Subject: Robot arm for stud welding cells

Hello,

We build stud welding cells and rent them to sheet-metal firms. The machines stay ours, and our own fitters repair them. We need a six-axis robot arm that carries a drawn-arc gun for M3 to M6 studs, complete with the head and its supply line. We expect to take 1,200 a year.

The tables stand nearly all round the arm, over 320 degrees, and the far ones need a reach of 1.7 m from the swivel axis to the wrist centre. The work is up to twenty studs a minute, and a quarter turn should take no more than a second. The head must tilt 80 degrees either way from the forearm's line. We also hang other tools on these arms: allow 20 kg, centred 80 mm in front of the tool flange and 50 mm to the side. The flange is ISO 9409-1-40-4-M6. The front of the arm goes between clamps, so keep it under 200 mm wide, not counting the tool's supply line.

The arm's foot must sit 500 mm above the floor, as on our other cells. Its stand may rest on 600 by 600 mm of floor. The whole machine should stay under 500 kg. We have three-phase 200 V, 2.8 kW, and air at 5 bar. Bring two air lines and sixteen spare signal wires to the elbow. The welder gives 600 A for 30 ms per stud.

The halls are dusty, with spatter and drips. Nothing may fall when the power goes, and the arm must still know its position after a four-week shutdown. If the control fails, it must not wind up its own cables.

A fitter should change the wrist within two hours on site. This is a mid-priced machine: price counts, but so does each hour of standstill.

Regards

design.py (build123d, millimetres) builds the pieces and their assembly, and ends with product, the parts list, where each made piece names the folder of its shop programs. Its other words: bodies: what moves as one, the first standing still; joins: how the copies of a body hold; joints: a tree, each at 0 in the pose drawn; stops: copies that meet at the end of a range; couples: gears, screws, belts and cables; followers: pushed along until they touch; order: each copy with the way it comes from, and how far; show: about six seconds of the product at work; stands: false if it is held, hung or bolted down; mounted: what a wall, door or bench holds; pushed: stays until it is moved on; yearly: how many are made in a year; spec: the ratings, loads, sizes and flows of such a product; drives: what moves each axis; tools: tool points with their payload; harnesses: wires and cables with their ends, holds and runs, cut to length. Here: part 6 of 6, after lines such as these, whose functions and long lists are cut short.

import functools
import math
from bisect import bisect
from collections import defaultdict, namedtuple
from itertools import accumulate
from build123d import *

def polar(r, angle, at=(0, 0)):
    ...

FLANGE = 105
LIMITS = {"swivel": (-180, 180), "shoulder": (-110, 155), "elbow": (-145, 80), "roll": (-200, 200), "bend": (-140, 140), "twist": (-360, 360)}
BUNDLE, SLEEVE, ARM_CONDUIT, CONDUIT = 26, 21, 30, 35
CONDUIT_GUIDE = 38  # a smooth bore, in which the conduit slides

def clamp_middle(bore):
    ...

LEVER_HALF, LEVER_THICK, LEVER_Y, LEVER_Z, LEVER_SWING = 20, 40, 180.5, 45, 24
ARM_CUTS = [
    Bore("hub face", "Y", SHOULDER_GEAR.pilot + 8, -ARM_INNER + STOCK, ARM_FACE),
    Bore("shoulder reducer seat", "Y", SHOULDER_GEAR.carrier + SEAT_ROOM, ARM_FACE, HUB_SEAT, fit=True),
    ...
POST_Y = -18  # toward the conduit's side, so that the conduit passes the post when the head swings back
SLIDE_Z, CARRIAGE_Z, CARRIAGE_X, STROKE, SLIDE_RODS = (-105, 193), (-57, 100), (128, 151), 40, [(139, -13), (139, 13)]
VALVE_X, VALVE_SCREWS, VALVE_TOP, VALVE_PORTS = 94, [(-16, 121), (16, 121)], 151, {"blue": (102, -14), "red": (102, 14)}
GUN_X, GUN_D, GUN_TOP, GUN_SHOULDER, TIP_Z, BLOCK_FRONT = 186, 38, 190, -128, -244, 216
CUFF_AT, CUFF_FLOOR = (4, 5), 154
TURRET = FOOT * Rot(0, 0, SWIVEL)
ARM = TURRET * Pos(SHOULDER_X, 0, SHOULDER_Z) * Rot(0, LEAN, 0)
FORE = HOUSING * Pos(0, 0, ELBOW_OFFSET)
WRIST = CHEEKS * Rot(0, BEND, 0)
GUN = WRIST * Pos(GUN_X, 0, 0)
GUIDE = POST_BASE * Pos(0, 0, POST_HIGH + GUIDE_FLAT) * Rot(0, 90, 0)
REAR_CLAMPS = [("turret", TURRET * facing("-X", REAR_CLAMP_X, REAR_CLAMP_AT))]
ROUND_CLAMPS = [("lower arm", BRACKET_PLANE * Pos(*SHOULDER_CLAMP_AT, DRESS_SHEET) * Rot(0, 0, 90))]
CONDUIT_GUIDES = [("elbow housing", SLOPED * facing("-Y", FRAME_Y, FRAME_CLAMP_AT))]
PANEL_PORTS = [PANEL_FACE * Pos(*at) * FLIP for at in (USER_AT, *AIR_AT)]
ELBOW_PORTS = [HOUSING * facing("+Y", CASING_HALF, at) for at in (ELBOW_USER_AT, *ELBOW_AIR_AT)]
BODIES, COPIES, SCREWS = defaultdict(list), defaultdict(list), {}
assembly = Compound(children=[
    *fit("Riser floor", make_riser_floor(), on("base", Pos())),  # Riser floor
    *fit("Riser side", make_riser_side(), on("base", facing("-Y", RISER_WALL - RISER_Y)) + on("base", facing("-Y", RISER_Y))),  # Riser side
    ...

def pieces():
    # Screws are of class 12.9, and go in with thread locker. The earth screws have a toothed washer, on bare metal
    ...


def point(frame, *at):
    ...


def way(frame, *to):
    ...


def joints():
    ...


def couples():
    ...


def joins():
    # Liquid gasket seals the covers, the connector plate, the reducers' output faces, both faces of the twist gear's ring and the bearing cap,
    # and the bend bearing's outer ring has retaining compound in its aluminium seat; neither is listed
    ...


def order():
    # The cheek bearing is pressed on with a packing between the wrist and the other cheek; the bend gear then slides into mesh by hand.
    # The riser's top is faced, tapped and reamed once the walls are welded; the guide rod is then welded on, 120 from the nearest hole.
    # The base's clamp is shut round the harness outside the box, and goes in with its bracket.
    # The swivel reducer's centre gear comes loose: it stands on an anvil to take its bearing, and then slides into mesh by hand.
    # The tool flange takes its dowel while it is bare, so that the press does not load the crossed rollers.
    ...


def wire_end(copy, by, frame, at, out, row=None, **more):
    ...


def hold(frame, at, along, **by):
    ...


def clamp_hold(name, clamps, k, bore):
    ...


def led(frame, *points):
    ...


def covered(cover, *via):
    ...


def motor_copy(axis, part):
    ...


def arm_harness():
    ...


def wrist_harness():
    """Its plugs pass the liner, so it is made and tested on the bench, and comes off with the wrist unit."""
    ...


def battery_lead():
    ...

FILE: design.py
def tool_harness():
    """From the stud welder, its feeder and its air valve to the gun. The conduit slides in the elbow's holder and in the guide ring."""
    # The welder stands beside the cell; a loop from the floor's duct up to the turret takes up the swivel
    # 600 A for 30 ms, twenty times a minute, heats the cable as 60 A do; the current returns by the work and the welder's clamp
    return {
        "name": "Tool",
        "ends": {"welder": {"by": "open", "at": [-560, 420, 18], "out": [0, 0.8, 0.6]},
                 "gun": wire_end("Stud gun-1", "screw", GUN, (*CUFF_AT, CUFF_FLOOR), (0, 0, 1))},
        "holds": {"rear": clamp_hold("Rear clamp", REAR_CLAMPS, 1, CONDUIT), "shoulder": clamp_hold("Round clamp", ROUND_CLAMPS, 1, CONDUIT),
                  "cuff": hold(GUN, (*CUFF_AT, CUFF_FLOOR + 24), (0, 0, 1), by="Stud gun-1")},
        "runs": [covered(
            "conduit 24", "welder", 1850, [-520, 680, 120], [-330, 780, 120], [-200, 620, 170], [-170, 420, 420], [-170, 260, 700],
            *led(TURRET, (-200, 60, 275)), "rear",
            760, *led(TURRET, (-195, -165, 272), (-160, -215, 245), (-60, -220, 232), (55, -215, 254), (135, -220, 339), (170, -225, 422)),
            "shoulder",
            2710, *led(ARM, *[(x, -235, z) for x, z in ((-110, 135), (-160, 245), (-125, 358), (-50, 467), (-55, 592), (-65, 700))]),
            *led(CONDUIT_GUIDES[0][1], *[(x, 0, clamp_middle(CONDUIT_GUIDE)) for x in (-30, 0, 30)]),
            *led(ARM, *[(x, -235, z) for x, z in ((68, 696), (85, 598), (95, 458), (145, 325), (235, 230))]),
            *led(FORE, (658, -180, -279), (708, -120, -193), (732, -120, -43), (708, -120, 66), (627, -60, 158), (630, POST_Y, 245)),
            *led(GUIDE, (0, 0, -30), (0, 0, 55)), *led(FORE, (884, POST_Y / 2, 295), (973, 0, 275)), "cuff", 24, "gun")],
        "wires": [["Weld", "welder.1", "gun.1", "25 mm2 flex black", 60]],
        "cables": [{"kind": "4x0.5 robot control cable", "d": 6, "from": "welder", "to": "gun",
                    "cores": [["Lift coil+", "2", "2", "brown", 2], ["Lift coil-", "3", "3", "blue", 2],
                              ["Slide switch+", "4", "4", "white", 0.02], ["Slide switch-", "5", "5", "black", 0.02]]},
                   {"kind": "PU stud feed hose", "d": 10, "from": "welder", "to": "gun"},
                   *[{"kind": f"PU hose 4x2.5 {colour}", "d": 4, "from": "welder", "to": "gun"} for colour in VALVE_PORTS]]}


def slide_tube(colour):
    """From the gun's head piece, where the conduit ends, to one side of the slide."""
    x, y = VALVE_PORTS[colour]
    return {"name": f"Slide air {colour}",
            "ends": {"gun": wire_end("Stud gun-1", "fitting", WRIST, (GUN_X - 21, y, GUN_TOP - 8), (0, 0, 1)),
                     "valve": wire_end("Slide valve-1", "fitting", WRIST, (x, y, VALVE_TOP), (0, 0, 1))},
            "runs": [["gun", 165, *led(WRIST, (133, y, 245)), "valve"]],
            "cables": [{"kind": f"PU hose 4x2.5 {colour}", "d": 4, "from": "gun", "to": "valve"}]}


def switch_lead():
    """The slide's end switch tells the welder that the gun is down."""
    return {"name": "Slide switch",
            "ends": {"switch": wire_end("Slide body-1", "lead", WRIST, (125, -30, 178), (0, -1, 0)),
                     "gun": wire_end("Stud gun-1", "M8 3", GUN, (*polar(29, -60), 170), (*polar(1, -60), 0), exit=way(GUN, 0, 0, -1))},
            "runs": [["switch", 165, *led(WRIST, (135, -52, 158), (175, -52, 122), (206, -44, 132)), "gun"]],
            "cables": [{"kind": "2x0.25 robot cable grey", "d": 4, "from": "switch", "to": "gun",
                        "cores": [["Slide switch+", "1", "1", "brown", 0.02], ["Slide switch-", "2", "2", "blue", 0.02]]}]}


def harnesses():
    return [arm_harness(), wrist_harness(), battery_lead(), tool_harness(), switch_lead(), *map(slide_tube, VALVE_PORTS)]


def drive(axis, rated, peak, speed, **more):
    return {"joint": axis.lower(), "by": [motor_copy(axis, "stator"), motor_copy(axis, "rotor")], "rated": rated, "peak": peak, "speed": speed,
            "brake": True, **more}


def stud(swivel, shoulder, elbow):
    """The head stands upright over a place on the table, and sets a stud."""
    return [{"move": {"swivel": swivel, "shoulder": shoulder, "elbow": elbow, "roll": 0, "bend": -shoulder - elbow, "twist": 0}, "seconds": 1.3},
            {"move": {"feed": STROKE}, "seconds": 0.3}, {"move": {"feed": 0}, "seconds": 0.3}]


product = {
    "name": "Six-axis robot arm with stud welding head",
    "yearly": 1200,
    "pieces": pieces(),
    "bodies": BODIES,
    "joins": joins(),
    "joints": joints(),
    "stops": [*[{"joint": "feed", "at": at, "between": ["Slide carriage-1", "Slide body-1"]} for at in (0, STROKE)],
              *[{"joint": "stop lever", "at": at, "between": ["Stop lever-1", f"Stop buffer-{k}"]} for k, at in enumerate((0, -2 * LEVER_SWING), 1)]],
    "followers": [{"joint": "stop lever", "between": ["Stop lever-1", "Stop dog-1"], "pushed": True}],
    "couples": couples(),
    # Each rating is the lesser of the reducer's and of motor torque x ratio x efficiency (0.8 cycloidal, 0.7 strain wave), or less.
    # At full reach and load, a 0.3 s ramp of the shoulder tilts the swivel's bearings by 2900 of their 4000 N m; its peak torque,
    # in an emergency stop, by 4600 of the 8000 N m that they bear for a moment.
    "drives": [drive("Swivel", 980, 2450, 170), drive("Shoulder", 1460, 3900, 170), drive("Elbow", 515, 1350, 175),
               drive("Roll", 53, 137, 355), drive("Bend", 40, 82, 345), drive("Twist", 22, 43, 525, **{"with": "bend"}),
               {"joint": "feed", "by": ["Slide body-1", "Slide carriage-1"], "rated": 245, "peak": 290, "speed": 200}],
    "tools": [{"on": "Tool flange-1", "at": point(WRIST, FLANGE, 0, 0), "payload_kg": 20}],
    "harnesses": harnesses(),
    "order": order(),
    "show": [*stud(-40, 38, -12), {"move": {"swivel": 10, "shoulder": 15, "elbow": -40, "roll": 70, "bend": 45, "twist": -90}, "seconds": 1.3},
             *stud(70, 52, -34), {"move": {axis: 0 for axis in LIMITS}, "seconds": 1.3}],
    "stands": False,
    "mounted": ["Riser floor-1"],
    "spec": {"grams": 280000 + 120000 + 10000,  # the arm, and as estimated the riser and the head with its brackets
             "volts": 200, "watts": 2800, "mates": [["Tool flange-1", "PCD 40"]],
             "flows": [{"of": "air", "bar": 5, "in": point(inlet), "out": point(outlet), "bore": 4}
                       for inlet, outlet in zip(PANEL_PORTS[1:], ELBOW_PORTS[1:])]},
}
